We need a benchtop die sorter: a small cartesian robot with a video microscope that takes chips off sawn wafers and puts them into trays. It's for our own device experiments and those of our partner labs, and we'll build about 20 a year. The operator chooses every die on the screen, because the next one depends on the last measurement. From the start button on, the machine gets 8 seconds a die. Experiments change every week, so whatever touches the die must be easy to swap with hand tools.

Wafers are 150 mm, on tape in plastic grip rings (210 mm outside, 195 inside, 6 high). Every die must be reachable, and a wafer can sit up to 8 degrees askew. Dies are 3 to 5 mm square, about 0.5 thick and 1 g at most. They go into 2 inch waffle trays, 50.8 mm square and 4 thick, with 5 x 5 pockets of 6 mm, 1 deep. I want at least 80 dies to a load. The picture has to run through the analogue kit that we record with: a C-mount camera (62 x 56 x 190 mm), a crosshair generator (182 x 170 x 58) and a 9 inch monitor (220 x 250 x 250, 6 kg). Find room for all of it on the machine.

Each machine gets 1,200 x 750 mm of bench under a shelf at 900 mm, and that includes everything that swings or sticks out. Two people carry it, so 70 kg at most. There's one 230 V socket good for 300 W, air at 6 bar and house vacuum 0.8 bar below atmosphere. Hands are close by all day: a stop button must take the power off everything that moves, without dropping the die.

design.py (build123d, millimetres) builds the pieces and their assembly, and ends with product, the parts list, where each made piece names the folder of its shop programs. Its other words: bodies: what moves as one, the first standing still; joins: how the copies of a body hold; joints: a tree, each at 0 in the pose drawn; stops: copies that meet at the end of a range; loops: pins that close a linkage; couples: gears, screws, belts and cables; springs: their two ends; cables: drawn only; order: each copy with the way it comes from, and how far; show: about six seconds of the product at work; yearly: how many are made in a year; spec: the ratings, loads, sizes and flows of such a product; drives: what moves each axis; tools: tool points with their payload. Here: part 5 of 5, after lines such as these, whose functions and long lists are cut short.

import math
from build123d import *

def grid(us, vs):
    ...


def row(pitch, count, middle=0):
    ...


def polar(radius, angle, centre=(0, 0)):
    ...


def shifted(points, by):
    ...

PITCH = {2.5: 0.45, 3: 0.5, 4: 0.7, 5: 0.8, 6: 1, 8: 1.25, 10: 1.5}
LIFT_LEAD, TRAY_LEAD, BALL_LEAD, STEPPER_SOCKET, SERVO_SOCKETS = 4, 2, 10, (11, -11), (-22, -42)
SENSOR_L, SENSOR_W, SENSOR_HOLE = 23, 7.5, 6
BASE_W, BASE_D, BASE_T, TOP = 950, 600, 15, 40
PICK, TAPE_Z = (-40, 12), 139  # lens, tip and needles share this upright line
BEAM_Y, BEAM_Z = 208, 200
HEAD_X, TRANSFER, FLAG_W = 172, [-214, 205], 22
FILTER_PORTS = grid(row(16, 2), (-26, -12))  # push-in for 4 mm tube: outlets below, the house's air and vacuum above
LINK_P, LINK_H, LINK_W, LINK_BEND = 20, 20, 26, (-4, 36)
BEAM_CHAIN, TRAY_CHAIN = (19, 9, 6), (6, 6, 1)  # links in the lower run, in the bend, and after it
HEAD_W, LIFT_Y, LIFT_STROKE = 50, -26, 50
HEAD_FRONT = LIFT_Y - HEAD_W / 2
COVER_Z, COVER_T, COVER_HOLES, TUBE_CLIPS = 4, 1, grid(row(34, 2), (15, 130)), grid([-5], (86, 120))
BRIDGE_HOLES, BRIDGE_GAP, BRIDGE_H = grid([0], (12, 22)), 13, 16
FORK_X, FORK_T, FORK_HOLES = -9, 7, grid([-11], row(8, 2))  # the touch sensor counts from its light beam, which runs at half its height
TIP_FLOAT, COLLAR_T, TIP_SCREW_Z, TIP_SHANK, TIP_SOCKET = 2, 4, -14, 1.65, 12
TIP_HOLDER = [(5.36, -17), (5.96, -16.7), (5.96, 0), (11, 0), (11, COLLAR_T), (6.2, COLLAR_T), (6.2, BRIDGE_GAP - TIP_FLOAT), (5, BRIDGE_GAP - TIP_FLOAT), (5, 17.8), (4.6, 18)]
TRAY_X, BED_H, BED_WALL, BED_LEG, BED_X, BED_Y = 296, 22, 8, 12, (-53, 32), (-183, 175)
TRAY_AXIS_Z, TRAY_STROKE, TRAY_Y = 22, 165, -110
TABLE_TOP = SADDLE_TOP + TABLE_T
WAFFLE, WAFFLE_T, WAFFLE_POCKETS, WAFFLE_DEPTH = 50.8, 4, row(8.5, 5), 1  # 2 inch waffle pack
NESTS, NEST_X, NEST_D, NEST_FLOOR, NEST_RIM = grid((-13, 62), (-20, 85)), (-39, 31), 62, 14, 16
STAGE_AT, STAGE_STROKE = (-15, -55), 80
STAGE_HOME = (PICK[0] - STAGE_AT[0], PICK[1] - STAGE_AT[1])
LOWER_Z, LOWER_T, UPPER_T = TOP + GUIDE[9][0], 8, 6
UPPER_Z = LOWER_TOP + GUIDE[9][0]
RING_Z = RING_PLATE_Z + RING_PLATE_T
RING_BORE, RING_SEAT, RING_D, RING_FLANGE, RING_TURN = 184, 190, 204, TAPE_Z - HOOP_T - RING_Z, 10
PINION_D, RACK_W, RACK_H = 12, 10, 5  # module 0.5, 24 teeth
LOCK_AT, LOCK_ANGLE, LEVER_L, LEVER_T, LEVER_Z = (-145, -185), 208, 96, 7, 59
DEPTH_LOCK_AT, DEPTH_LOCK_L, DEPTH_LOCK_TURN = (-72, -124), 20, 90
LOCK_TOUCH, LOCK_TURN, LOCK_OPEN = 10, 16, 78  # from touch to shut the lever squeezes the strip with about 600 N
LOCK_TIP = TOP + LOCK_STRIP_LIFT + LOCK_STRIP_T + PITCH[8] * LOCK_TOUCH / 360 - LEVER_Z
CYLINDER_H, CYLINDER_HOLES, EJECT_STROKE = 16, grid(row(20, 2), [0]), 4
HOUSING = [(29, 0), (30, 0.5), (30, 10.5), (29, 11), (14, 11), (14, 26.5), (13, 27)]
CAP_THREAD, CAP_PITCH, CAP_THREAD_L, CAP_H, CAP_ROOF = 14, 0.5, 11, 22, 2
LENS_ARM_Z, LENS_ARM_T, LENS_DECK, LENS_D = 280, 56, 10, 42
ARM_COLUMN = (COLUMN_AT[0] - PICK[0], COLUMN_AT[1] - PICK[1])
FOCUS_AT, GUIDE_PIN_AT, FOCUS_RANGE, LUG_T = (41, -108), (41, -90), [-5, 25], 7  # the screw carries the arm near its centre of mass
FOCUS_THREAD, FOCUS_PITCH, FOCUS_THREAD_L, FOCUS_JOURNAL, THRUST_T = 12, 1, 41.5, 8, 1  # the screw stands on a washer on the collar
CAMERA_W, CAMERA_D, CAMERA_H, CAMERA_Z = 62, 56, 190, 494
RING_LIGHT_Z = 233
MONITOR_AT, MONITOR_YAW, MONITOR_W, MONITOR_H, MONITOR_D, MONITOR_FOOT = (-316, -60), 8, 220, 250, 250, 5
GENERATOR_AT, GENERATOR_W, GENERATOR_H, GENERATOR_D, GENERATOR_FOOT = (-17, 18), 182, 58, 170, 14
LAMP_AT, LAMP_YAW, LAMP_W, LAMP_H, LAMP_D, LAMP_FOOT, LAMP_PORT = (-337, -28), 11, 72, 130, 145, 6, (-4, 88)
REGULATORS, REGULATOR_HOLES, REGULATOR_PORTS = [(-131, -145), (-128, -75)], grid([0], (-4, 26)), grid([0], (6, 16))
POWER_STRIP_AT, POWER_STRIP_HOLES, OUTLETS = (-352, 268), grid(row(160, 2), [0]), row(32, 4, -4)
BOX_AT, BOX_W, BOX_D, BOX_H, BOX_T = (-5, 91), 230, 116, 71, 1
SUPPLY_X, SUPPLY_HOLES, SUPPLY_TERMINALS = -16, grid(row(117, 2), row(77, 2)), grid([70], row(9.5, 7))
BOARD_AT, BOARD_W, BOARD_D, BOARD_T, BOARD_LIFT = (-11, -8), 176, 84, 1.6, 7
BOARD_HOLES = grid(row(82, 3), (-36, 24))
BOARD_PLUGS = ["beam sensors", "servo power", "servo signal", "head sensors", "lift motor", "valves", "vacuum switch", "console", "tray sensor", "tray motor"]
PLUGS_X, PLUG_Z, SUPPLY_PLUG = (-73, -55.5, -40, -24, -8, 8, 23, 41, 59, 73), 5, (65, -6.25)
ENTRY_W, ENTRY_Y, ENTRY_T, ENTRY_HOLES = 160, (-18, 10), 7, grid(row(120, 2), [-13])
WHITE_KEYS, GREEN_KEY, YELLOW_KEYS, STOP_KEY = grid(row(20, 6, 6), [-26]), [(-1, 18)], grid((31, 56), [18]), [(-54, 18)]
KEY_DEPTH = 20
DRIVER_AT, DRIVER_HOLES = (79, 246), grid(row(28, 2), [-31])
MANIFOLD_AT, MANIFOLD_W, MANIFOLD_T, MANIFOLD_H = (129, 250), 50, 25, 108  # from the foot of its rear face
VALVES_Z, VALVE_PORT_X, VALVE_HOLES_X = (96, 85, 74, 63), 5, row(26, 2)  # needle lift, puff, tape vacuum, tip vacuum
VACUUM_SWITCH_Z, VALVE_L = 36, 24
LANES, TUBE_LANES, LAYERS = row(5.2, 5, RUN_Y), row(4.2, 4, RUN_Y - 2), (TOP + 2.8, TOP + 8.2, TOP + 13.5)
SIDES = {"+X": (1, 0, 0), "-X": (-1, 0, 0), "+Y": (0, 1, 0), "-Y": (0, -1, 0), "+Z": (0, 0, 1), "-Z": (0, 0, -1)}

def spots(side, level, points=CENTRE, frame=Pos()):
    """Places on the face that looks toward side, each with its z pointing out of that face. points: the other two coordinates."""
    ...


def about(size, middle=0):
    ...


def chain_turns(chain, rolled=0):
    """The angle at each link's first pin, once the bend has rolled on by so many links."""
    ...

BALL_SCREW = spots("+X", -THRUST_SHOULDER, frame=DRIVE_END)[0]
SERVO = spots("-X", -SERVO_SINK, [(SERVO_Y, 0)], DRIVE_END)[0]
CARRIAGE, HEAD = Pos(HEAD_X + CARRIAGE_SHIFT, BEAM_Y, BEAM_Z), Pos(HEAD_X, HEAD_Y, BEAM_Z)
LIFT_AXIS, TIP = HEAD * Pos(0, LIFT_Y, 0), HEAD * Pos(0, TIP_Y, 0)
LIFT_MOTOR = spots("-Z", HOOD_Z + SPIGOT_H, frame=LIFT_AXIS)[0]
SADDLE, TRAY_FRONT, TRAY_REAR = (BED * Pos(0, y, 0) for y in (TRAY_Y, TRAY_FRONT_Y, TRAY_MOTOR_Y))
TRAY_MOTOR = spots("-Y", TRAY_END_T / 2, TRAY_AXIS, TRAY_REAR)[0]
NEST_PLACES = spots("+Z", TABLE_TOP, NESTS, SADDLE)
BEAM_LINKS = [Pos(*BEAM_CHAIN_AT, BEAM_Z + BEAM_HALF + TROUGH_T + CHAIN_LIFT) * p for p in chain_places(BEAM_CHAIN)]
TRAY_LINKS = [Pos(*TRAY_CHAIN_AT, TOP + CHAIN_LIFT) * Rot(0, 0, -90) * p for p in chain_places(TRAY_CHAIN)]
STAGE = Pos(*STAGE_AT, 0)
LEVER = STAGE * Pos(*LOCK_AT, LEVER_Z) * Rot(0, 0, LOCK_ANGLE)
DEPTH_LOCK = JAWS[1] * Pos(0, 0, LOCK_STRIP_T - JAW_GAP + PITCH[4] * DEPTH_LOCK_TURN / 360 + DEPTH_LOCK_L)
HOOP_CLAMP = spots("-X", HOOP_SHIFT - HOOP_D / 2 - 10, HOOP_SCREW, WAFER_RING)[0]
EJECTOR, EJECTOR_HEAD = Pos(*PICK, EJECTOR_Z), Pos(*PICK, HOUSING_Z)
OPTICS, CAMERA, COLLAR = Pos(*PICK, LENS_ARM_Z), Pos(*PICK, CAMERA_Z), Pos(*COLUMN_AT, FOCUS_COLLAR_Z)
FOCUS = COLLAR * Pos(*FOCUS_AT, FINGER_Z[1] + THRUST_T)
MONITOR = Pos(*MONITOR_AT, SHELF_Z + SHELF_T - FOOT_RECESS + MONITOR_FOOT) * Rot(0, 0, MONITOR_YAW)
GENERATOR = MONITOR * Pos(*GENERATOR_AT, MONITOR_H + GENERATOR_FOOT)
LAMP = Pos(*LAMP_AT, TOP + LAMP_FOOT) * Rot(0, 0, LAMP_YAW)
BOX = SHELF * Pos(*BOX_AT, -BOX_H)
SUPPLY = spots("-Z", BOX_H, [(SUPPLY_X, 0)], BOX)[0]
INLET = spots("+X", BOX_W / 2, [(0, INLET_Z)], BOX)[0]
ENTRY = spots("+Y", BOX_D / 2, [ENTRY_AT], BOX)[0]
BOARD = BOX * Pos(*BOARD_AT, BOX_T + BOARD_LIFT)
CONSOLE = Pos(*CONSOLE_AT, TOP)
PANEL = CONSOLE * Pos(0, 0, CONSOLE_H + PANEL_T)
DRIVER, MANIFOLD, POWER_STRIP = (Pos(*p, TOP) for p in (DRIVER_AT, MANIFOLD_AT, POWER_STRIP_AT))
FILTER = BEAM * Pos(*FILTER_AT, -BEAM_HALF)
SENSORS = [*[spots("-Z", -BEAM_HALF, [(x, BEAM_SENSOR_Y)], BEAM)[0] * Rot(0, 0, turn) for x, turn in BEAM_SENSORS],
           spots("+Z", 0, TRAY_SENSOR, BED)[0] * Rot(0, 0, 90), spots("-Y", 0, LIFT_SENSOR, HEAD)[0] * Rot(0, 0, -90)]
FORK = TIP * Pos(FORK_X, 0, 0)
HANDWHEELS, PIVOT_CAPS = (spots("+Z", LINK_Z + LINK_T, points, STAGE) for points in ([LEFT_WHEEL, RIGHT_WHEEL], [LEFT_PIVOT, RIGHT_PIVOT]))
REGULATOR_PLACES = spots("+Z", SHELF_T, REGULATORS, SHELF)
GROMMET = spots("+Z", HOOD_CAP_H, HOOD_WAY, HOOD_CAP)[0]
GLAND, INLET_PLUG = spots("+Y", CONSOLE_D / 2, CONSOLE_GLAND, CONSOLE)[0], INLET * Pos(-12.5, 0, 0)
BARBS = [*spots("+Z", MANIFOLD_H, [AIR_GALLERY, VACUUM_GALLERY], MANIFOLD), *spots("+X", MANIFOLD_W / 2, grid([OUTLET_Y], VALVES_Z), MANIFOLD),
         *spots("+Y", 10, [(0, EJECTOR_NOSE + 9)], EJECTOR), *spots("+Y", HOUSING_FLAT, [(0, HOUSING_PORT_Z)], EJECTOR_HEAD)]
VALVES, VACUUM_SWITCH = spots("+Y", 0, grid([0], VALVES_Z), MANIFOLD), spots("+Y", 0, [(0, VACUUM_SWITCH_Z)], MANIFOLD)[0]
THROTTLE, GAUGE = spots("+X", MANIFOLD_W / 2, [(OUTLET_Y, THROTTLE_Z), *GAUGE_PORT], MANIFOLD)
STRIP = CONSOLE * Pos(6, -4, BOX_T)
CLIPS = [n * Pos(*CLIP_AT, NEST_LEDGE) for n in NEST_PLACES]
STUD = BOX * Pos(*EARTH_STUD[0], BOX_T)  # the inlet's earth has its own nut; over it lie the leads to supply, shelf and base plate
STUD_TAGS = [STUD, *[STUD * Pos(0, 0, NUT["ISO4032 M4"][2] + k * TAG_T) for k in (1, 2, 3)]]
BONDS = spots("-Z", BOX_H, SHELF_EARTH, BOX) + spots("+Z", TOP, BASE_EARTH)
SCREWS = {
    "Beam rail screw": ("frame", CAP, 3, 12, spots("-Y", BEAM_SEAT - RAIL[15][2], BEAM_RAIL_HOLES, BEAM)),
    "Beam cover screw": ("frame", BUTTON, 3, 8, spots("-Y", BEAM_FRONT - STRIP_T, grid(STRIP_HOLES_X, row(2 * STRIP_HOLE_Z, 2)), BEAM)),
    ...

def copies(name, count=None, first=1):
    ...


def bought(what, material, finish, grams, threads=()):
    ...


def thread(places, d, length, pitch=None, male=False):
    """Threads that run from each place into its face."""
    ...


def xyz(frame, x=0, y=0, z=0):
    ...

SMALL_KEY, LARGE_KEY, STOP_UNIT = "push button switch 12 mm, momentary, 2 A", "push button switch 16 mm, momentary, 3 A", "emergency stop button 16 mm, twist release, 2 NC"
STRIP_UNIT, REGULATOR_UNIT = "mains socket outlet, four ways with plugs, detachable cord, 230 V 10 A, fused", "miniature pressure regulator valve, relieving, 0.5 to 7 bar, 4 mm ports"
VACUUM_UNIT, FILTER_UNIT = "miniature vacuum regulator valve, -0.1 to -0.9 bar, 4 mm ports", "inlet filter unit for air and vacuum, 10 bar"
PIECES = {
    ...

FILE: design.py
    "Air filter": bought(FILTER_UNIT, "aluminium", "#b4b5a6 paint", 178), "Bowl ring": bought(FILTER_UNIT, "PA6", "black plastic", 2),
    "Regulator": bought(REGULATOR_UNIT, "aluminium", "aluminium", 25), "Regulator knob": bought(REGULATOR_UNIT, "acetal", "#3a3b36 plastic", 10),
    "Vacuum regulator": bought(VACUUM_UNIT, "aluminium", "aluminium", 25), "Vacuum knob": bought(VACUUM_UNIT, "acetal", "#3a3b36 plastic", 10),
    "Cable saddle": bought("cable saddle 28 x 18, nylon", "PA6", "black plastic", 2), "Tube clip": bought("self-adhesive tube clip, nylon", "PA6", "white plastic", 0.6),
    "Terminal strip": bought("terminal strip, 20 ways, self-adhesive", "PA6", "green plastic", 12),
    "Small key": bought(SMALL_KEY, "PBT", "black plastic", 5, thread(spots("+Z", 0), 12, KEY_DEPTH, 0.75, True)), "White cap": bought(SMALL_KEY, "PC", "white plastic", 0.5),
    "Large key": bought(LARGE_KEY, "PBT", "black plastic", 8, thread(spots("+Z", 0), 16, KEY_DEPTH, 1, True)),
    "Green cap": bought(LARGE_KEY, "PC", "#6fb565 plastic", 1), "Yellow cap": bought(LARGE_KEY, "PC", "#e8c81e plastic", 1),
    "Stop button": bought(STOP_UNIT, "PBT", "black plastic", 12, thread(spots("+Z", 0), 16, KEY_DEPTH, 1, True)), "Stop cap": bought(STOP_UNIT, "PC", "#9c1420 plastic", 4),
    "Small key nut": bought("panel nut M12 x 0.75", "brass", "nickel", 1, thread(spots("+Z", 2), 12, 2, 0.75)),
    "Large key nut": bought("panel nut M16 x 1", "brass", "nickel", 3, thread(spots("+Z", 3), 16, 3, 1)),
}
for name, planned in {
    "Ejector housing": thread(spots("+Z", HOUSING[-1][1]), CAP_THREAD, 14, CAP_PITCH, True),
    "Ejector cap": thread(spots("-Z", 0), CAP_THREAD, CAP_THREAD_L, CAP_PITCH),
    "Cap nut": thread(spots("-Z", 0), CAP_THREAD, 3, CAP_PITCH),
    "Focus screw": thread(spots("+Z", FOCUS_THREAD_L), FOCUS_THREAD, FOCUS_THREAD_L, FOCUS_PITCH, True),
    "Lens arm": thread(spots("+Z", LENS_ARM_T, shifted([FOCUS_AT], ARM_COLUMN)), FOCUS_THREAD, LENS_DECK, FOCUS_PITCH),
    "Lock screw": thread(spots("+Z", 0), 8, -LOCK_TIP, male=True),
    "Lower plate": thread(spots("-Z", 0, [LOCK_AT]), 8, LOWER_T),
}.items():
    PIECES[name]["threads"] = planned


# ==== Bodies and joints

X, Y, Z, LEFT, FRONT, DOWN = (list(SIDES[side]) for side in ("+X", "+Y", "+Z", "-X", "-Y", "-Z"))
RESTING_LINKS = 12  # the beam chain's first links are hinged too, but never leave the trough, and count with the frame
CHAINS = {"beam": (BEAM_CHAIN, BEAM_LINKS, RESTING_LINKS, 1, "carriage"), "tray": (TRAY_CHAIN, TRAY_LINKS, 0, 1 + sum(BEAM_CHAIN), "tray table")}


def link_body(name, k):
    chain, _, resting, _, towed_by = CHAINS[name]
    return "frame" if k < resting else towed_by if k == sum(chain) else f"{name} chain link {k + 1}"


def spindle(k):
    return [f"Stage pulley-{k}", f"Shim-{k}", *copies("Pivot bearing inner", 2, 2 * k - 1)]


CAMERA_PARTS = ["Camera-1", "Camera nose-1", "Camera back-1", *copies("Camera case screw", 6)]
BODIES = {
    "frame": ["Base plate-1"],
    "carriage": ["Carriage-1", *copies("Beam block", 2), "Ball nut-1", *copies("Head dowel", 2), "Backplate-1", "Sensor flag-1", "Chain bracket-1", "Chain end-1", "Lift rail-1", "Lift stop-1",
                 "Motor mount-1", "Lift motor-1", "Motor hood-1", "Hood cap-1", "Grommet-1", *copies("Head standoff", 4), "Head cover-1", *copies("Tube clip", 2), "Sensor-5"],
    "ball screw": ["Ball screw-1", *copies("Thrust bearing inner", 2), "Screw spacer-1", "Fine nut-1", "Floating bearing inner-1", "Circlip-1", "Drive pulley-1"],
    "servo rotor": ["Servo shaft-1", "Drive pulley-2"],
    "lift slide": ["Lift slide-1", *copies("Lift block", 2), "Lift nut-1", "Pickup arm-1", "Tip bush-1", "Tip bridge-1", "Tip spring-1", "Touch sensor-1", *copies("Arm dowel", 2)],
    "lift rotor": ["Lift lead screw-1"],
    "tip": ["Tip holder-1", "Pickup tip-1", "Tip elbow-1", "Vane pin-1"],
    "tray table": ["Tray saddle-1", *copies("Tray block", 2), "Tray nut-1", "Tray table-1", *copies("Tray nest", 4), *copies("Waffle tray", 4),
                   *copies("Clip ring", 4), *copies("Clip screw", 4), "Tow plate-1", *copies("Tow nut", 2), "Chain end-2"],
    **{f"tray clip {k}": [f"Tray clip-{k}"] for k in range(1, 5)},
    "tray rotor": ["Tray lead screw-1", "Tray bearing inner-1"],
    "needles": ["Cylinder rod-1", "Needle holder-1", *copies("Needle", 4)],
    "lower stage": ["Lower plate-1", *copies("Cross block", 4), *copies("Depth rail", 2), *copies("Stop pin", 2, 3), "Depth rack-1", "Left post-1", "Left arm-1",
                    *copies("Pivot bearing outer", 4), "Left belt-1", "Drag ring-1", "Stage knob-1", "Eccentric bush-1", "Lock jaw-1", "Lock strip-2", *copies("Strip spacer", 2, 3)],
    "upper stage": ["Upper plate-1", *copies("Depth block", 4), "Stage wall-1", *copies("Wall dowel", 2), "Ring plate-1", *copies("Stop pin", 2, 5), "Spring plunger-1",
                    "Right packer-1", "Right arm-1", *copies("Pivot bearing outer", 4, 5), "Right belt-1", "Drag ring-2", "Eccentric bush-2", "Lock jaw-2", "Fence pin-1"],
    "ring": ["Stage ring-1", "Ring handle-1", "Wafer hoop-1"],
    "hoop screw": ["Hoop screw-1"],
    "depth lock screw": ["Depth lock screw-1"],
    "left pinion": ["Left pinion-1", "Pivot cap-1", *spindle(1)],
    "left handwheel": ["Handwheel-1", "Grip ring-1", "Wheel spindle-1", *spindle(2)],
    "right pinion": ["Right pinion-1", "Pivot cap-2", *spindle(3)],
    "right handwheel": ["Handwheel-2", "Grip ring-2", "Wheel spindle-2", *spindle(4)],
    "lock lever": ["Lock screw-1", "Lock lever-1", "Finger pin-1"],
    "optics": ["Lens arm-1", *copies("Column bush", 2), "Guide pin-1", "Camera bracket-1", *CAMERA_PARTS, "Zoom lens-1", "Ring light-1"],
    "focus screw": ["Focus screw-1", "Focus wheel-1", "Circlip-2"],
    **{link_body(name, k): [f"Chain link-{first + k}"] for name, (chain, _, resting, first, _) in CHAINS.items() for k in range(resting, sum(chain))},
}
for name, (body, *_) in SCREWS.items():
    BODIES[body] += copies(name)


def joint(name, kind, on, moves, place, axis, **more):
    return {"name": name, "type": kind, "on": on, "moves": moves, "at": xyz(place), "axis": axis, **more}


WAFER_X, WAFER_Y = (list(about(2 * STAGE_STROKE, middle)) for middle in STAGE_HOME)  # the fence is round: each has its full range while the other is centred
UNLOCKED, LOCKED = {"stage lock": 30, "depth lock": 30}, {"stage lock": -LOCK_TURN, "depth lock": -DEPTH_LOCK_TURN}
JOINTS = [
    joint("transfer", "slide", "frame", "carriage", CARRIAGE, X, range=TRANSFER),  # from limit switch to limit switch; the bumpers are 430 apart
    joint("ball screw", "hinge", "frame", "ball screw", BALL_SCREW, X),
    joint("servo rotor", "hinge", "frame", "servo rotor", SERVO, X),
    joint("lift", "slide", "carriage", "lift slide", HEAD * Pos(0, -5, 86), Z, range=[-LIFT_STROKE, 0]),
    joint("lift rotor", "hinge", "carriage", "lift rotor", LIFT_MOTOR, Z),
    joint("tip float", "slide", "lift slide", "tip", TIP, Z, range=[0, TIP_FLOAT]),
    joint("tray", "slide", "frame", "tray table", SADDLE, Y, range=[0, TRAY_STROKE]),
    joint("tray rotor", "hinge", "frame", "tray rotor", TRAY_MOTOR, Y),
    *[joint(f"tray clip {k}", "hinge", "tray table", f"tray clip {k}", place, Z, holds_by=[f"Clip ring-{k}", f"Tray clip-{k}"]) for k, place in enumerate(CLIPS, 1)],
    joint("ejector", "slide", "frame", "needles", EJECTOR_HEAD, Z, range=[0, EJECT_STROKE]),
    joint("wafer x", "slide", "frame", "lower stage", STAGE * Pos(0, 0, LOWER_Z), X, range=WAFER_X, after={**UNLOCKED, "wafer y": STAGE_HOME[1]}),
    joint("wafer y", "slide", "lower stage", "upper stage", STAGE * Pos(0, 0, UPPER_Z), Y, range=WAFER_Y, after={**UNLOCKED, "wafer x": STAGE_HOME[0]}),
    joint("wafer turn", "hinge", "upper stage", "ring", STAGE * Pos(0, 0, RING_Z), Z, range=[-RING_TURN, RING_TURN], lifts_off=True, holds_by=["Spring plunger-1", "Stage ring-1"]),
    joint("left pinion", "hinge", "lower stage", "left pinion", PIVOT_CAPS[0], Z),
    joint("left handwheel", "hinge", "lower stage", "left handwheel", HANDWHEELS[0], Z, holds_by=["Drag ring-1", "Handwheel-1"]),
    joint("right pinion", "hinge", "upper stage", "right pinion", PIVOT_CAPS[1], Z),
    joint("right handwheel", "hinge", "upper stage", "right handwheel", HANDWHEELS[1], Z, holds_by=["Drag ring-2", "Handwheel-2"]),
    joint("stage lock", "screw", "lower stage", "lock lever", LEVER, Z, pitch=PITCH[8], range=[-LOCK_TURN, LOCK_OPEN]),  # it locks wafer x
    joint("depth lock", "screw", "upper stage", "depth lock screw", DEPTH_LOCK, Z, pitch=PITCH[4], range=[-DEPTH_LOCK_TURN, 13 * 360], comes_out=True),  # it locks wafer y
    joint("hoop clamp", "screw", "ring", "hoop screw", HOOP_CLAMP, LEFT, pitch=PITCH[3], range=[0, 19 * 360], comes_out=True),
    joint("focus", "slide", "frame", "optics", COLLAR, Z, range=FOCUS_RANGE),
    joint("focus wheel", "hinge", "frame", "focus screw", FOCUS, Z),
]
LOOPS = []
for name, (chain, links, resting, _, towed_by) in CHAINS.items():
    pin = FRONT if name == "beam" else LEFT
    JOINTS += [joint(f"{name} chain {k + 1}", "hinge", link_body(name, k - 1), link_body(name, k), links[k], pin, range=[v - turn for v in LINK_BEND],
                     **{"limp" if k > resting else "slack": True})
               for k, turn in enumerate(chain_turns(chain)) if k >= resting]
    LOOPS.append({"between": [link_body(name, sum(chain) - 1), towed_by], "at": xyz(links[-1]), "axis": pin})

PINION_TURN = 360 / (math.pi * PINION_D)  # degrees a millimetre; the wheel's rim moves 4.8 times as far as the stage
COUPLES = [
    {"follows": "ball screw", "drive": "transfer", "ratio": -360 / BALL_LEAD, "between": ["Ball screw-1", "Ball nut-1"], "unit": True},
    {"follows": "servo rotor", "drive": "ball screw", "between": ["Drive pulley-2", "Drive pulley-1"], "belt": "Drive belt-1"},
    {"follows": "lift rotor", "drive": "lift", "ratio": -360 / LIFT_LEAD, "between": ["Lift lead screw-1", "Lift nut-1"], "unit": True},
    {"follows": "tray rotor", "drive": "tray", "ratio": -360 / TRAY_LEAD, "between": ["Tray lead screw-1", "Tray nut-1"], "unit": True},
    {"follows": "left pinion", "drive": "wafer x", "ratio": PINION_TURN, "between": ["Left pinion-1", "Cross rack-1"], "unit": True},
    {"follows": "left handwheel", "drive": "left pinion", "between": ["Stage pulley-2", "Stage pulley-1"], "belt": "Left belt-1"},
    {"follows": "right pinion", "drive": "wafer y", "ratio": -PINION_TURN, "between": ["Right pinion-1", "Depth rack-1"], "unit": True},
    {"follows": "right handwheel", "drive": "right pinion", "between": ["Stage pulley-4", "Stage pulley-3"], "belt": "Right belt-1"},
    {"follows": "focus", "drive": "focus wheel", "ratio": -FOCUS_PITCH / 360, "between": ["Lens arm-1", "Focus screw-1"]},
]

JOINS = [
    *[[c, "Base plate-1", "press"] for c in copies("Support dowel", 6) + copies("Stop pin", 2)],
    *[[c, "Lower plate-1", "press"] for c in copies("Stop pin", 2, 3)],
    *[[c, "Ring plate-1", "press"] for c in copies("Stop pin", 2, 5) + copies("Wall dowel", 2)],
    *[[c, "Carriage-1", "press"] for c in copies("Head dowel", 2)],
    *[[c, "Beam-1", "press"] for c in copies("Beam dowel", 4)],
    *[[c, "Lift slide-1", "press"] for c in copies("Arm dowel", 2)],
    *[[c, "Lens arm-1", "press"] for c in ["Guide pin-1", *copies("Column bush", 2)]],
    *[[f"Bumper-{k}", "Drive block-1" if k < 3 else "End block-1", "glue"] for k in range(1, 5)],
    *[[c, housing, "glue"] for k, housing in enumerate(("Left arm-1", "Eccentric bush-1", "Right arm-1", "Eccentric bush-2")) for c in copies("Pivot bearing outer", 2, 2 * k + 1)],
    *[[c, "Control box-1", "press"] for c in copies("Board standoff", len(BOARD_HOLES))],
    *[[c, "Needle holder-1", "glue"] for c in copies("Needle", 4)],
    *[[f"Clip screw-{k}", f"Tray nest-{k}", "glue"] for k in range(1, 5)],  # threadlocker, which a key can undo
    *[[c, "Head cover-1", "glue"] for c in copies("Tube clip", 2)],
    ["Tray bearing inner-1", "Tray lead screw-1", "glue"],  # retaining compound on the crests; the outer ring floats
    ["Finger pin-1", "Lock lever-1", "press"], ["Tip bush-1", "Pickup arm-1", "press"], ["Vane pin-1", "Tip holder-1", "press"],
    ["Fence pin-1", "Upper plate-1", "press"], ["Lift stop-1", "Backplate-1", "press"],
    ["Terminal strip-1", "Console box-1", "glue"],
    *[[f"Drag ring-{k}", f"Eccentric bush-{k}", "glue"] for k in (1, 2)],
    ["Focus collar-1", "Column-1", "clamp"], ["Lens arm-1", "Zoom lens-1", "clamp"],
    ["Mains inlet-1", "Control box-1", "snap"],
    ["Appliance plug-1", "Mains inlet-1", "press"],  # its contacts hold it, and a hand pulls it out
    *[[f"Chain link-{k}", f"Chain link-{k + 1}", "linked"] for k in range(1, RESTING_LINKS)],  # pins snapped into eyes
    ["Monitor cabinet-1", "Shelf-1", "rests"], ["Generator case-1", "Monitor cabinet-1", "rests"], ["Lamp house-1", "Base plate-1", "rests"],
]


# ==== Order of assembly

def put(what, way=None, travel=60):
    return {"put": [what] if isinstance(what, str) else what, **({"from": way, "travel": travel} if way else {})}


def group(name, *steps):
    return {"group": name, "steps": list(steps)}


def fasten(*names, only=None, travel=25):
    """The steps that drive these screws, each along its own axis."""
    steps = []
    for name in names:
        *_, length, places = SCREWS[name]
        ways = {}
        for k, (copy, place) in enumerate(zip(copies(name), places)):
            if only is None or k in only:
                ways.setdefault(tuple(round(v, 4) + 0 for v in place.z_axis.direction), []).append(copy)
        steps += [put(those, list(way), length + travel) for way, those in ways.items()]
    return steps


def bearing(name, k, way):
    return put([f"{name} bearing inner-{k}", f"{name} bearing outer-{k}"], way)


def belted(belt, pulleys, *steps):
    """An endless belt is laid round its two loose pulleys, and goes on together with them."""
    return group(belt, put(pulleys), {"put": [f"{belt}-1"], "in_place": "wound"}, *steps)


def wheel_arm(side, k):
    """One orange arm with its pinion, belt and handwheel. Last, its eccentric is turned until the belt is taut."""
    pinion, wheel = 2 * k - 1, 2 * k
    drive = belted(f"{side} belt", copies("Stage pulley", 2, pinion), put([f"{side} pinion-1", f"Wheel spindle-{k}"], DOWN),
                   *fasten(f"{side} pinion set screw", f"{side} wheel set screw", only=[0]), put(copies("Shim", 2, pinion), Z))
    return group(f"{side} arm", put(f"{side} arm-1"), put(f"Eccentric bush-{k}", Z), *[bearing("Pivot", n, Z) for n in range(2 * pinion - 1, 2 * wheel + 1)], put(f"Drag ring-{k}", Z),
                 drive, put(f"@{side} belt", DOWN), put([f"Pivot cap-{k}", f"Handwheel-{k}"], Z), *fasten(f"{side} pivot screw"), *fasten(f"{side} wheel set screw", only=[1]),
                 put(f"Grip ring-{k}", Z), *fasten(f"{side} tension screw"))


def tuck_in(k):
    """A tray goes under its lip at a slant, and is then laid down."""
    edge = xyz(NEST_PLACES[k], WAFFLE / 2, 0, NEST_FLOOR + WAFFLE_T)
    return {"put": [f"Waffle tray-{k + 1}"], "turn": {"at": edge, "axis": Y, "angle": 5}, "path": [[-3, 0, 0.25], [0, 0, 40]]}


ORDER = [
    # all that is screwed from below goes on the bare plate first; from then on it stands on its feet
    put("Base plate-1"), put(copies("Support dowel", 6), Z), put(copies("Beam support", 2) + copies("Shelf post", 3), Z), *fasten("Support screw", "Post screw"),
    put(copies("Foot nut", 4), DOWN), put(copies("Levelling foot", 4), DOWN),
    group("column", put("Column foot-1"), put("Column-1", Z, 80), *fasten("Column screw")), put("@column", Z), *fasten("Column foot screw"),
    # wafer stage
    put(copies("Cross rail", 2), Z), *fasten("Cross rail screw"), put(copies("Cross block", 2), X, 220), put(copies("Cross block", 2, 3), X, 150),
    put(copies("Stop pin", 2), Z), put("Cross rack-1", Z), *fasten("Cross rack screw"),
    group("lower plate", put("Lower plate-1"), put("Lock jaw-1", DOWN), *fasten("Cross jaw screw")), put("@lower plate", Z), *fasten("Lower plate screw"),
    put(copies("Strip spacer", 2), Z), put("Lock strip-1", FRONT, 80), *fasten("Cross strip screw"),
    put(copies("Depth rail", 2), Z), *fasten("Depth rail screw"), put(["Depth block-1", "Depth block-3"], Y, 260), put(["Depth block-2", "Depth block-4"], Y, 260),
    put(copies("Stop pin", 2, 3), Z), put("Lock screw-1", Z), put("Lock lever-1", Z), put("Finger pin-1", Z), *fasten("Lever set screw"),
    put("Depth rack-1", Z), *fasten("Depth rack screw"), put("Stage knob-1", Z), *fasten("Knob screw"),
    group("upper plate", put("Stage wall-1"), put("Upper plate-1", DOWN), *fasten("Wall foot screw"), put(["Lock jaw-2", "Fence pin-1"], DOWN), *fasten("Depth jaw screw")),
    put("@upper plate", Z), *fasten("Upper plate screw"), put(copies("Strip spacer", 2, 3), Z), put("Lock strip-2", FRONT, 240), *fasten("Depth strip screw"), put("Depth lock screw-1", Z),
    put("Left post-1", Z), wheel_arm("Left", 1), put("@Left arm", Z, 100), *fasten("Left arm screw"),
    put("Right packer-1", Z), wheel_arm("Right", 2), put("@Right arm", Z, 100), *fasten("Right arm screw"),
    # ejector and ring
    group("ejector", put("Ejector arm-1"), put(["Air cylinder-1", "Cylinder rod-1"], Z), put("Rod seal-1", Z), put("Ejector housing-1", Z), *fasten("Ejector screw"),
          {"put": ["Hose barb-7"], "path": [[0, 8, 0], [0, 0, 60]]}, put("Hose barb-8", Y),
          put("Needle holder-1", Z), put(copies("Needle", 4), Z), put("Cap nut-1", Z), put("Ejector cap-1", Z)),
    put("Ejector riser-1", Z), put("@ejector", Z), *fasten("Riser screw"),
    put("Ring plate-1", Z), put(copies("Wall dowel", 2), FRONT), *fasten("Wall screw"), put(copies("Stop pin", 2, 5), Z),
    group("ring", put("Stage ring-1"), put("Ring handle-1", LEFT), *fasten("Handle screw")), put("@ring", Z), put("Spring plunger-1", FRONT),
    put("Wafer hoop-1", Z), put("Hoop screw-1", LEFT),
    # tray axis
    group("tray axis", put("Tray bed-1"), put("Tray rail-1", Z), *fasten("Tray rail screw"), put("Tray block-2", FRONT, 150), put("Tray block-1", FRONT, 150),
          put("Sensor-4", Z), *fasten("Tray sensor screw"), put("Tray saddle-1", Z), *fasten("Saddle screw"), put("Tray nut-1", Y), *fasten("Tray nut screw"),
          group("tray motor", put("Tray motor plate-1"), put(["Tray motor-1", "Tray lead screw-1"], Y, 320), *fasten("Tray motor screw")), put("@tray motor", Y, 360),
          put("Tray end block-1", FRONT), *fasten("Tray end screw"), bearing("Tray", 1, FRONT), put("Tray end cap-1", FRONT), *fasten("Tray cap screw")),
    put("@tray axis", Z), *fasten("Bed screw"), put("Tray table-1", Z), *fasten("Table screw"), put(copies("Tray nest", 4), Z), *fasten("Nest screw"),
    *map(tuck_in, range(4)), put(copies("Tray clip", 4), Z), put(copies("Clip ring", 4), Z), put(copies("Clip screw", 4), Z), put("Tow plate-1", Z), *fasten("Tow screw"),
    # services
    put(["Servo driver-1", *copies("Cable saddle", 3)], Z), put(["Power strip-1", *copies("Mains plug", 4)], Z), *fasten("Service screw"),
    put("Earth tag-6", Z), *fasten("Bonding screw", only=[1]),
    group("valves", put("Valve manifold-1"), put([*copies("Ejector valve", 2), *copies("Tip valve", 2), "Vacuum switch-1"], Y), *fasten("Valve screw"),
          put(copies("Hose barb", 2), Z), put([*copies("Hose barb", 4, 3), "Puff throttle-1"], X), put("Air gauge-1", X), *fasten("Gallery plug")),
    put("@valves", Z), *fasten("Manifold screw"),
    # transfer axis
    group("beam", put("Beam-1"), put("Beam rail-1", FRONT, 80), *fasten("Beam rail screw"), put("Beam block-1", X, 350), put("Beam block-2", X, 350),
          put("Carriage-1", FRONT, 80), *fasten("Carriage screw"), put(["Ball nut-1", "Ball screw-1"], X, 620), *fasten("Ball nut screw", travel=250), put(copies("Head dowel", 2), FRONT),
          put(copies("Beam dowel", 2), LEFT), put(copies("Beam dowel", 2, 3), X), put("Drive block-1", LEFT, 80), *fasten("Drive block screw"),
          bearing("Thrust", 1, LEFT), bearing("Thrust", 2, LEFT), put("Bearing cap-1", LEFT), *fasten("Bearing cap screw"), put("Screw spacer-1", LEFT), put("Fine nut-1", LEFT),
          put("End block-1", X), bearing("Floating", 1, X), put("Circlip-1", X), put("End cover-1", X), *fasten("End cover screw", "Oil plug"),
          *[{"put": copies("Bumper", 2, first), "path": [[x, 0, 0], [0, -60, 0]]} for first, x in ((1, 8), (3, -8))],
          put(["Servo motor-1", "Servo shaft-1"], X), put("Nut plate-1", LEFT), *fasten("Servo screw", travel=90),
          belted("Drive belt", copies("Drive pulley", 2)), put("@Drive belt", LEFT), *fasten("Screw pulley set screw", "Servo pulley set screw"),
          put("Belt case-1", Y, 120), put("Belt lid-1", FRONT), *fasten("Belt case screw", "Belt lid screw"),
          put(copies("Beam cover", 2), FRONT), *fasten("Beam cover screw"), put(copies("Sensor", 3), DOWN), put(["Air filter-1", "Bowl ring-1"], DOWN),
          *fasten("Beam sensor screw", "Filter screw"), put("Chain trough-1", Z), *fasten("Trough screw")),
    put("@beam", Z, 150), *fasten("Beam foot screw"),
    # head
    group("head", put("Backplate-1"), put("Sensor flag-1", Y), put("Chain bracket-1", Y), *fasten("Flag screw", "Bracket screw"),
          put(["Lift rail-1", "Lift stop-1"], FRONT), *fasten("Lift rail screw"), put("Lift block-1", Z, 130), put("Lift block-2", Z, 130),
          put("Sensor-5", FRONT), *fasten("Lift sensor screw"),
          group("slide", put("Lift slide-1"), put(copies("Arm dowel", 2), DOWN)), put("@slide", FRONT), *fasten("Slide screw"), put("Lift nut-1", Z), *fasten("Lift nut screw"),
          group("lift motor", put("Motor mount-1"), put(["Lift motor-1", "Lift lead screw-1"], Z, 130), *fasten("Lift motor screw")), put("@lift motor", Z, 130), *fasten("Mount screw"),
          put("Motor hood-1", Z), put("Hood cap-1", Z), *fasten("Hood screw"), put("Grommet-1", Z), put(copies("Head standoff", 4), FRONT)),
    put("@head", FRONT, 100), *fasten("Backplate screw", travel=60), put("Head cover-1", FRONT), *fasten("Head cover screw"), put(copies("Tube clip", 2), FRONT),
    group("pickup arm", put("Pickup arm-1"), put("Tip bush-1", Z), group("holder", put("Tip holder-1"), put("Vane pin-1", LEFT)), put("@holder", Z),
          put("Tip spring-1", Z), put("Tip bridge-1", Z), *fasten("Bridge screw"),
          put("Tip elbow-1", Z), put("Touch sensor-1", Z), put("Pickup tip-1", DOWN), *fasten("Touch sensor screw", "Tip set screw")),
    put("@pickup arm", DOWN, 40), *fasten("Pickup arm screw"),
    put(copies("Chain anchor", 2), Z), *fasten("Anchor screw"), put(copies("Chain end", 2), Z), *fasten("Head chain screw", "Table chain screw"), put(copies("Tow nut", 2), DOWN, 20),
    *[{"put": [link], "in_place": "opened"} for link in copies("Chain link", sum(BEAM_CHAIN) + sum(TRAY_CHAIN))],
    # monitor stand and control box
    put(["Lamp house-1", "Lamp port-1", "Lamp dimmer-1", "Lamp button-1", "Lamp rocker-1"], Z),
    group("shelf", put("Shelf-1"), put("Power supply-1", DOWN), *fasten("Supply screw"), put(copies("Box standoff", 4), DOWN),
          put("Earth tag-5", DOWN), *fasten("Bonding screw", only=[0]),
          group("control box", put("Control box-1"), put(copies("Board standoff", len(BOARD_HOLES)), DOWN), put("Controller board-1", Z, 80), *fasten("Board screw", "Earth screw"),
                *[put(c, Z, 80) for c in ("Earth tag-1", "Earth nut-1", *copies("Earth tag", 3, 2), "Earth nut-2")], put("Mains inlet-1", X), put("Appliance plug-1", X),
                put("Cable entry-1", Y), *fasten("Entry screw"), put(copies("Entry nut", 2), FRONT, 12)),
          put("@control box", DOWN, 80), *fasten("Control box screw"), put(["Regulator-1", "Regulator knob-1", "Vacuum regulator-1", "Vacuum knob-1"], Z), *fasten("Regulator screw")),
    put("@shelf", Z, 300), *fasten("Shelf screw"),
    # microscope and video
    group("optics", put("Lens arm-1"), put("Column bush-1", DOWN), put("Column bush-2", Z),
          group("collar", put("Focus collar-1"), put("Spring plunger-2", LEFT), put("Thrust washer-1", Z)), put("@collar", Y, 180),
          put(["Guide pin-1", "Focus screw-1"], Z, 80), put("Circlip-2", DOWN), put("Focus wheel-1", Z), *fasten("Focus set screw"),
          put("Camera bracket-1", Z), *fasten("Camera bracket screw", travel=50), put("Zoom lens-1", Z, 340),
          put(CAMERA_PARTS, Z, 100), *fasten("Camera screw", "Lens clamp screw"), put("Ring light-1", DOWN), *fasten("Ring light set screw")),
    put("@optics", Z, 260), *fasten("Keeper screw", "Collar screw"),
    put(["Monitor cabinet-1", "Monitor bezel-1", "Picture tube-1"], Z),
    put(["Generator case-1", *copies("Generator knob", 5), *copies("Generator button", 2), "Generator rocker-1"], Z),
    # console
    group("console", put("Console box-1"), put("Gland-1", Y), put("Gland nut-1", FRONT, 20), put("Terminal strip-1", Z)), put("@console", FRONT, 160), put(copies("Console standoff", 4), Z),
    group("panel", put("Console panel-1"), put(copies("Small key", 6) + copies("White cap", 6), Z), put([*copies("Large key", 3), "Green cap-1", *copies("Yellow cap", 2)], Z),
          put(["Stop button-1", "Stop cap-1"], Z), put(copies("Small key nut", 6) + copies("Large key nut", 4), DOWN)),
    put("@panel", Z), *fasten("Panel screw"),
]


# ==== Cables and tubes

BLACK, CLEAR_TUBE, EARTH = "black rubber", "#c9cfcb plastic", "#7fa32b plastic"


def cable(d, finish, *way, slack=False):
    """A cable through corners, each rounded to four diameters, or as widely as it can if it hangs slack. A name among them: the body that carries the next ones."""
    body, bodies, corners = "frame", [], []
    for item in way:
        if isinstance(item, str):
            body = item
        else:
            bodies.append(body)
            corners.append(Vector(*item))
    legs = [b - a for a, b in zip(corners, corners[1:])]
    shares = [0, *[math.tan(math.radians(a.get_angle(b)) / 2) for a, b in zip(legs, legs[1:])], 0]
    room = [leg.length / max(shares[k] + shares[k + 1], 1e-6) for k, leg in enumerate(legs)]
    marks = [(bodies[0], corners[0], legs[0])]
    for k in range(1, len(legs)):
        back = shares[k] * min(room[k - 1], room[k], 400 if slack else 4 * d)
        marks += [(bodies[k], corners[k] + side * back * leg.normalized(), leg) for side, leg in ((-1, legs[k - 1]), (1, legs[k]))]
    marks.append((bodies[-1], corners[-1], legs[-1]))
    marks = [mark for mark, after in zip(marks, marks[1:]) if (after[1] - mark[1]).length > 0.5] + marks[-1:]
    return {"d": d, "finish": finish, "through": [[body, [round(v, 2) for v in at], [round(v, 3) for v in leg.normalized()]] for body, at, leg in marks]}


def beside(corners, dx=0, dy=0, dz=0):
    return [(x + dx, y + dy, z + dz) for x, y, z in corners]


def lane(plug, x, z=None):
    """A point of the run along the rear edge: five lanes in two layers."""
    k = BOARD_PLUGS.index(plug)
    return (x, LANES[4 - k % 5], z or LAYERS[1 - k // 5])


def from_board(plug, down=True):
    """Out of a plug, through the entry frame, and down to its lane."""
    k = BOARD_PLUGS.index(plug)
    x, y, z = xyz(BOARD, PLUGS_X[k], BOARD_D / 2, PLUG_Z)
    way = [xyz(ENTRY, PLUGS_X[k], 0, ENTRY_T + 3), lane(plug, x, z + 6), lane(plug, -268, z + 6)] if k < 5 else [lane(plug, x, z)]
    return [(x, y, z), xyz(ENTRY, PLUGS_X[k], 0, -5), *way] + [lane(plug, -186)] * down


def in_chain(name, y, z=0):
    """Through a chain from its fixed end, by the middle of each link that moves."""
    chain, links, resting, _, _ = CHAINS[name]
    middles = [[link_body(name, k), xyz(links[k], LINK_P / 2, y, z), [round(v, 3) for v in links[k].x_axis.direction]] for k in range(resting, sum(chain))]
    return xyz(links[0], -8, y, z), middles, xyz(links[-1], 8, y, z)


def chained(d, finish, name, y, z, before, after):
    """A cable that is laid as far as a chain, runs through it, and hangs slack beyond."""
    mouth, middles, tail = in_chain(name, y, z)
    laid, free = cable(d, finish, *before, mouth), cable(d, finish, CHAINS[name][-1], tail, *after, slack=True)
    return {**laid, "through": laid["through"] + middles + free["through"]}


def to_head(d, y, z, before, after):
    x0, y0, z0 = xyz(BEAM_LINKS[0], -80, y, z)
    rise = [(-158 + 3 * z, before[-1][1], height) for height in (before[-1][2], z0)]
    return chained(d, BLACK, "beam", y, z, [*before, *rise, (x0, y0, z0)], after)


def lead(k, out=0):
    """Where the lead leaves a sensor."""
    return xyz(SENSORS[k], SENSOR_L / 2 + out, 0, SENSOR_W / 2)


def on_barb(k, out=22):
    return [xyz(BARBS[k], z=out), xyz(BARBS[k], z=8)]


def down_the_head(x):
    """From the chain, round the motor hood and through both clips."""
    clips = [xyz(HEAD, TUBE_CLIPS[0][0] + x, HEAD_FRONT - 3.3, z) for z in (140, 72)]
    return [*beside([(120, 212, 355), (78, 200, 398), (100, 150, 398), (146, 123, 364)], dz=-x), *clips]


def under_shelf(k, regulator, port):
    """One of four tubes, from the rear run to a regulator."""
    x, y, z = xyz(REGULATOR_PLACES[regulator], *REGULATOR_PORTS[port], 7.5)
    run = beside([(-205, 262, 60), (-238, 226, 62), (-425, 226, 72), (-450, 125, 118), (-456, 76, 170)], 4.5 * port, -4.5 * port, -4.5 * regulator)
    return [(-130, TUBE_LANES[k], LAYERS[2]), *run, (x, y, run[-1][2]), (x, y, z)]


def service_loop(side, k):
    """A spare length along the front or rear wall, so that the pan can be wired, lowered and laid aside."""
    return [xyz(BOX, x, side * (50.3 + 2.6 * k), z) for x, z in ((78, 50), (-10, 50), (-10, 32))]


def to_terminal(k, side, layer):
    x, y, z = xyz(SUPPLY, *SUPPLY_TERMINALS[k], 20)
    loop = service_loop(side, layer)
    return [*loop, (x, *loop[-1][1:]), (x, y, z - 14), (x, y, z)]

def from_outlet(k):
    return [xyz(POWER_STRIP, OUTLETS[k], 0, z) for z in (62, 88)]


def from_tag(tag, angle, out=16):
    return [xyz(tag, *polar(radius, angle), 1.3) for radius in (4, out)]


CABLES = [
    # transfer axis
    *[cable(5, BLACK, *from_board(plug), lane(plug, x), lane(plug, x, TOP + 106), (x, DRIVER_AT[1] + 18, TOP + 106))
      for plug, x in zip(("servo power", "servo signal"), row(28, 2, DRIVER_AT[0]))],
    *[cable(5, BLACK, xyz(SERVO, 0, 28, z), *beside([(-84, 277, 156), (-130, 277, 146), (-112, 277, 112), (-40, 264, 70)], -22 - z),
            (20, 262, 54 - z / 3), (DRIVER_AT[0] - 23, 262, 54 - z / 3), slack=True) for z in SERVO_SOCKETS],
    cable(2.6, BLACK, *beside([*from_board("beam sensors"), lane("beam sensors", -135)], dz=1.4), (-112, 245, 70), (-106, 195, 130), lead(0, 30), lead(0)),
    cable(2.6, BLACK, *beside([*from_board("beam sensors"), lane("beam sensors", 320)], -1.3, -1.3, -0.9), (345, 262, 105), (347, 196, 150), lead(1, 165), lead(1)),
    cable(2.6, BLACK, *beside([*from_board("beam sensors"), lane("beam sensors", 400)], 1.3, 1.3, -0.9), (464, 258, 118), (486, 232, 146), lead(2, 68), lead(2)),
    # head
    to_head(5, -5.5, 0, from_board("lift motor", False), [(112, 206, 354), (110, 180, 432), (145, 168, 476), xyz(GROMMET, z=24), xyz(GROMMET, z=-40)]),
    to_head(2.6, 5, 2, beside(from_board("head sensors", False), dz=1.3), [(150, 217, 356), (150, 215, 290), xyz(HEAD, 15.5, 26, 71.5), xyz(HEAD, 15.5, -SENSOR_W / 2, 71.5), lead(4)]),
    to_head(2.6, 5, -2, beside(from_board("head sensors", False), dz=-1.3),
            [*down_the_head(-2.3), (182, 108, 246), "lift slide", (216, 70, 214), *[xyz(FORK, -8, y, FORK_T / 2) for y in (40, 6.7)]]),
    to_head(4, 0, 0, [*on_barb(5)[::-1], (176, 292, 90), (70, 292, LAYERS[2])],
            [*down_the_head(1.5), (184, 108, 248), "lift slide", (236, 48, 208), xyz(TIP, 46, 0, 22), "tip", xyz(TIP, 8, 0, 22)]),
    # tray axis
    cable(5, BLACK, *from_board("tray motor"), lane("tray motor", TRAY_X + 11), xyz(TRAY_MOTOR, *STEPPER_SOCKET, -80), xyz(TRAY_MOTOR, *STEPPER_SOCKET, -54)),
    cable(2.6, BLACK, *beside([*from_board("tray sensor"), lane("tray sensor", 258)], dz=1.3), (258, 190, 64), (258, -60, 64), lead(3, 15), lead(3)),
    chained(2.6, EARTH, "tray", 0, 0, [xyz(TRAY_LINKS[0], -24, 7, -6), xyz(TRAY_LINKS[0], -16)], [xyz(TRAY_LINKS[-1], 16), xyz(TRAY_LINKS[-1], 24, 7, 5.5)]),
    # valves, with two leads each
    *[cable(1.2, BLACK, *beside(from_board("valves"), a, -a, b), *beside([lane("valves", x), lane("valves", x, TOP + z - b)], 0, -a, b), (x, MANIFOLD_AT[1] + VALVE_L, TOP + z))
      for (a, b), x, z in zip(grid(row(1.25, 2), row(1.25, 4)), row(2.5, 8, MANIFOLD_AT[0]), 2 * VALVES_Z)],
    cable(5, BLACK, *from_board("vacuum switch"), lane("vacuum switch", 134), (134, 298, 80), xyz(VACUUM_SWITCH, 5, -4, VALVE_L)),
    # console
    cable(5, "grey rubber", *from_board("console"), lane("console", 340), (340, -90, LAYERS[0]), xyz(GLAND, z=45), xyz(GLAND, z=-17), xyz(STRIP, -44, 16, 5), xyz(STRIP, -44, 5, 5)),
    *[cable(2, "red plastic", xyz(PANEL, x, y, -KEY_DEPTH), xyz(CONSOLE, x, y, BOX_T + 5), xyz(STRIP, 0.85 * (x - 6), math.copysign(5, y), 5))
      for x, y in WHITE_KEYS + GREEN_KEY + YELLOW_KEYS + shifted(grid(row(6, 2), [0]), STOP_KEY[0])],
    # inside the control box
    *[cable(2.4, finish, xyz(INLET, x, 0, -22), xyz(INLET, x, 0, -34), *to_terminal(k, 1, k)) for k, x, finish in ((0, 16, "brown plastic"), (1, 8, "blue plastic"))],
    cable(2.4, EARTH, xyz(INLET, -12, 0, -22), xyz(INLET, -12, 0, -35), *from_tag(STUD, 180, 15)[::-1]),
    cable(2.4, EARTH, *from_tag(STUD_TAGS[1], 270), xyz(STUD, -12, -16, 30), *to_terminal(2, 1, 2)),
    cable(2.4, EARTH, *from_tag(STUD_TAGS[2], 0, 14), xyz(STUD, 14, 0, 31), xyz(STUD, -20, -25.5, 31), *service_loop(-1, 2)[::-1], *from_tag(BONDS[0], 320, 20)[::-1]),
    cable(2.4, EARTH, *from_tag(STUD_TAGS[3], 90, 30), xyz(STUD, 0, 71, 2), *[xyz(ENTRY, PLUGS_X[-2], 1.3, z) for z in (-17, -5, 14)], *from_tag(BONDS[1], 180, 24)[::-1]),
    *[cable(2.6, finish, *[xyz(BOARD, SUPPLY_PLUG[0] + x, SUPPLY_PLUG[1] + y, z) for x, z in ((0, 13), (0, 21), (24, 21))], *to_terminal(k, -1, k - 4))
      for k, y, finish in ((4, 2.5, "black plastic"), (5, -2.5, "red plastic"))],
    # mains cords
    cable(6.5, BLACK, *from_outlet(0), (-432, 286, 150), (-432, 286, 240), xyz(MONITOR, -50, MONITOR_D + 45, 60), xyz(MONITOR, -50, MONITOR_D, 60)),
    cable(6.5, BLACK, *from_outlet(1), (-424, 286, 128), (-424, 286, 240), xyz(GENERATOR, -30, GENERATOR_D + 100, 30), xyz(GENERATOR, -30, GENERATOR_D, 30)),
    cable(6.5, BLACK, *from_outlet(2), (-350, 205, 128), xyz(LAMP, 15, LAMP_D + 50, 20), xyz(LAMP, 15, LAMP_D, 20)),
    cable(6.5, BLACK, *from_outlet(3), (-290, 205, 128), (-250, 180, 70), xyz(INLET_PLUG, 0, -104, 12), xyz(INLET_PLUG, 0, -34, 12), slack=True),
    # video and light
    cable(5, BLACK, "optics", xyz(CAMERA, -18, 8, CAMERA_H + 4), xyz(CAMERA, -18, 8, CAMERA_H + 26), "frame", (-100, 55, 690), (-146, 130, 532), (-180, 200, 415), (-244, 250, 226),
          (-320, 240, 240), xyz(GENERATOR, 40, GENERATOR_D + 105, 30), xyz(GENERATOR, 40, GENERATOR_D, 30), slack=True),
    cable(5, BLACK, "optics", xyz(CAMERA, z=CAMERA_H + 41), xyz(CAMERA, z=CAMERA_H + 66), "frame", (-50, 60, 750), (-80, 170, 600), (-112, 255, 478), (-153, 275, 392), (-204, 275, 308),
          (-290, 265, 275), xyz(GENERATOR, 60, GENERATOR_D + 105, 30), xyz(GENERATOR, 60, GENERATOR_D, 30), slack=True),
    cable(5, BLACK, *[xyz(GENERATOR, 10, GENERATOR_D + y, 30) for y in (0, 100)], *[xyz(MONITOR, -7, MONITOR_D + y, 150) for y in (38, 0)]),
    cable(12, "#cfcdb4 plastic", *[xyz(LAMP, LAMP_PORT[0], y, LAMP_PORT[1]) for y in (-12, -40)], (-372, -132, 100), (-436, -100, 40), (-430, 0, 64), (-420, 108, 98), (-416, 112, 192),
          (-162, 124, 184), (-176, 112, 250), (-190, 58, 270), (-150, 12, 250), "optics", (PICK[0] - 76, PICK[1], RING_LIGHT_Z + 13), (PICK[0] - 56, PICK[1], RING_LIGHT_Z + 13), slack=True),
    # air and vacuum: filter, regulators, valves, and on to the ejector and the tip
    *[cable(4, BLACK, xyz(FILTER, x, 10, z), (FILTER.position.X + x, TUBE_LANES[2 + k], FILTER.position.Z + z), (FILTER.position.X + x, TUBE_LANES[2 + k], LAYERS[2]),
            *under_shelf(2 + k, k, 0)) for k, (x, z) in enumerate(FILTER_PORTS[::2])],
    *[cable(4, BLACK, *on_barb(k, 20.5)[::-1], (105, 275 + 8 * k, 168.5), (105, TUBE_LANES[k], LAYERS[2]), *under_shelf(k, k, 1)) for k in range(2)],
    *[cable(4, CLEAR_TUBE, *on_barb(outlet)[::-1], *beside([(176, 198, 43), (40, 190, 43)], 0, -5 * k), *on_barb(6 + k, 165 - 8 * k)) for k, outlet in enumerate((2, 4))],
    cable(4, BLACK, *on_barb(3)[::-1], xyz(THROTTLE, z=22), xyz(THROTTLE, z=8)),
]



def travel(axis, name, start, end, speed):
    """Steps that move an axis while its chain rolls on link by link."""
    chain, _, resting, _, _ = CHAINS[name]
    free, stride, way = (resting, sum(chain) - (4 if name == "beam" else 2)), 2 * LINK_P, 1 if name == "beam" else -1
    stations = sorted((v for v in range(-6 * stride, 6 * stride, stride) if min(start, end) < v < max(start, end)), reverse=end < start)
    steps = []
    for before, here in zip([start, *stations], [*stations, end]):
        turns = zip(chain_turns(chain, way * here / stride), chain_turns(chain))
        pins = {f"{name} chain {k + 1}": round(now - drawn, 3) for k, (now, drawn) in enumerate(turns) if k >= resting and k not in free}
        steps.append({"move": {axis: here, **pins}, "seconds": round(abs(here - before) / speed, 2), "steady": True})
    return steps


TO_PICK, TO_TRAY = PICK[0] - HEAD_X, TRAY_X + NESTS[-1][0] + WAFFLE_POCKETS[-1] - HEAD_X
TO_TAPE, TO_POCKET = (z + 0.5 - (BEAM_Z + TIP_HOLDER[0][1] - 5) for z in (TAPE_Z, TOP + BED_H + TABLE_TOP + NEST_FLOOR + WAFFLE_T - WAFFLE_DEPTH))  # with a die of 0.5
SHOW = [
    {"move": UNLOCKED, "seconds": 0.3},
    {"move": {"wafer x": STAGE_HOME[0], "wafer y": STAGE_HOME[1] + 20, "wafer turn": 5, "focus wheel": -360}, "seconds": 1.2},
    {"move": LOCKED, "seconds": 0.3},
    *travel("transfer", "beam", 0, TO_PICK, 400),
    {"move": {"lift": TO_TAPE}, "seconds": 0.6},
    {"move": {"ejector": EJECT_STROKE, "tip float": 1}, "seconds": 0.4},
    {"move": {"lift": 0, "ejector": 0, "tip float": 0}, "seconds": 0.6},
    *travel("transfer", "beam", TO_PICK, TO_TRAY, 400),
    *travel("tray", "tray", 0, PICK[1] - TRAY_Y - NESTS[-1][1], 50),
    {"move": {"lift": TO_POCKET}, "seconds": 0.6},
    {"move": {"lift": TO_POCKET - 1, "tip float": 1}, "seconds": 0.2},
    {"move": {"lift": 0, "tip float": 0}, "seconds": 0.6},
    *travel("transfer", "beam", TO_TRAY, 0, 400),
]

product = {
    "name": "Benchtop die sorter with video microscope",
    "yearly": 20,
    "pieces": PIECES,
    "bodies": BODIES,
    "joins": JOINS,
    "joints": JOINTS,
    "loops": LOOPS,
    "couples": COUPLES,
    "stops": [
        *[{"joint": name, "at": at, "between": ["Fence pin-1", "Base plate-1"]} for name, ends in (("wafer x", WAFER_X), ("wafer y", WAFER_Y)) for at in ends],
        {"joint": "lift", "at": -LIFT_STROKE, "between": ["Lift block-1", "Lift stop-1"]},
        {"joint": "wafer turn", "at": -RING_TURN, "between": ["Ring handle-1", "Stop pin-5"]}, {"joint": "wafer turn", "at": RING_TURN, "between": ["Ring handle-1", "Stop pin-6"]},
        {"joint": "tip float", "at": 0, "between": ["Tip holder-1", "Pickup arm-1"]}, {"joint": "tip float", "at": TIP_FLOAT, "between": ["Tip holder-1", "Tip bridge-1"]},
        *[{"joint": "focus", "at": at, "between": ["Lens arm-1", "Focus collar-1"]} for at in FOCUS_RANGE],
        {"joint": "stage lock", "at": -LOCK_TURN, "between": ["Lock screw-1", "Lock strip-1"]},
        {"joint": "depth lock", "at": -DEPTH_LOCK_TURN, "between": ["Depth lock screw-1", "Lock strip-2"]},
        {"joint": "hoop clamp", "at": 0, "between": ["Hoop screw-1", "Wafer hoop-1"]},
        {"joint": "stage lock", "at": LOCK_OPEN, "between": ["Lock lever-1", "Stage knob-1"]},
    ],
    "springs": [{"copy": "Tip spring-1", "from": ["tip", xyz(TIP, z=COLLAR_T)], "to": ["lift slide", xyz(TIP, z=BRIDGE_GAP)]}],
    "drives": [
        {"joint": "transfer", "by": ["Servo motor-1", "Servo shaft-1"], "rated": 170, "peak": 180, "speed": 400},  # 0.32 N m on a lead of 10, at 2400 rpm; the driver limits the peak
        {"joint": "lift", "by": ["Lift motor-1", "Lift lead screw-1"], "rated": 40, "peak": 140, "speed": 100},  # 0.18 N m at rest, 0.02 a full step, 1500 rpm
        {"joint": "tray", "by": ["Tray motor-1", "Tray lead screw-1"], "rated": 40, "peak": 140, "speed": 50},  # set to 0.3 A, 0.1 N m at rest, against crushing
        {"joint": "ejector", "by": ["Air cylinder-1", "Cylinder rod-1"], "rated": 25, "peak": 38, "speed": 10},  # bore 10 at 4 and 5.5 bar, less its spring
    ],
    "tools": [{"on": "Pickup tip-1", "at": xyz(TIP, z=TIP_HOLDER[0][1] - 5), "payload_kg": 0.001}],
    # Rails
    #   230 V, 1.3 A: fused socket outlet; cords to the monitor, the crosshair generator, the lamp and the control box (switch, fuse T3.15 A, earth stud)
    #   24 V, 6.5 A: supply in the control box; to the board's supply plug; 6600 uF take the 0.63 J of a full stop, at 28 V; a 1 A fuse feeds sensors, vacuum valves and the first relay
    #   24 V drives, 6.2 A at peak: through two stop relays in series (10 A), clamped to 33 V; feeds the servo driver, both stepper drivers and, by a 1 A fuse, the needle and puff valves
    #   5 V, 0.5 A: converter on the board; feeds the controller
    #   12 V, 0.35 A: crosshair generator; feeds the camera by the first camera cable, while the second brings the video back
    # Loads and inputs, each by the cable of the board plug that is named
    #   transfer servo, 5 A at peak, and its encoder: servo driver 6 A, by a cable each; the driver by "servo power" (12 A) and "servo signal"
    #   lift and tray steppers, set to 0.9 and 0.3 A a phase: an A4988 module each; "lift motor", "tray motor" (2 A)
    #   no brakes and no fan: without power the lift motor's detent, 0.012 N m, holds the slide, which asks 0.002
    #   four valves, 42 mA each: a 2N7002 with its diode each; "valves"
    #   limit and home sensors, touch sensor, vacuum switch: controller inputs; "beam sensors", "head sensors", "tray sensor", "vacuum switch"
    #   eight keys: a 3 x 3 matrix on the controller; "console"
    #   stop button: one contact in each relay's coil; it cuts all four drives, the needles spring back, and vacuum stays on; "console"
    #   reset, the right yellow key: it charges the drives through 10 ohms until the second relay pulls in and holds itself; the controller reads the rail behind each relay
    "cables": CABLES,
    "order": ORDER,
    "show": SHOW,
    "spec": {
        "grams": 60000,
        "volts": 230, "watts": 300,
        "flows": [
            {"of": "air", "bar": 0.8, "in": xyz(TIP, z=TIP_HOLDER[0][1] - 4.5), "out": xyz(TIP, 8.5, 0, 22), "bore": 0.6},
            {"of": "air", "bar": 0.8, "in": [*PICK, TAPE_Z - 0.5], "out": xyz(BARBS[7], z=8.5), "bore": 1},
        ],
    },
}
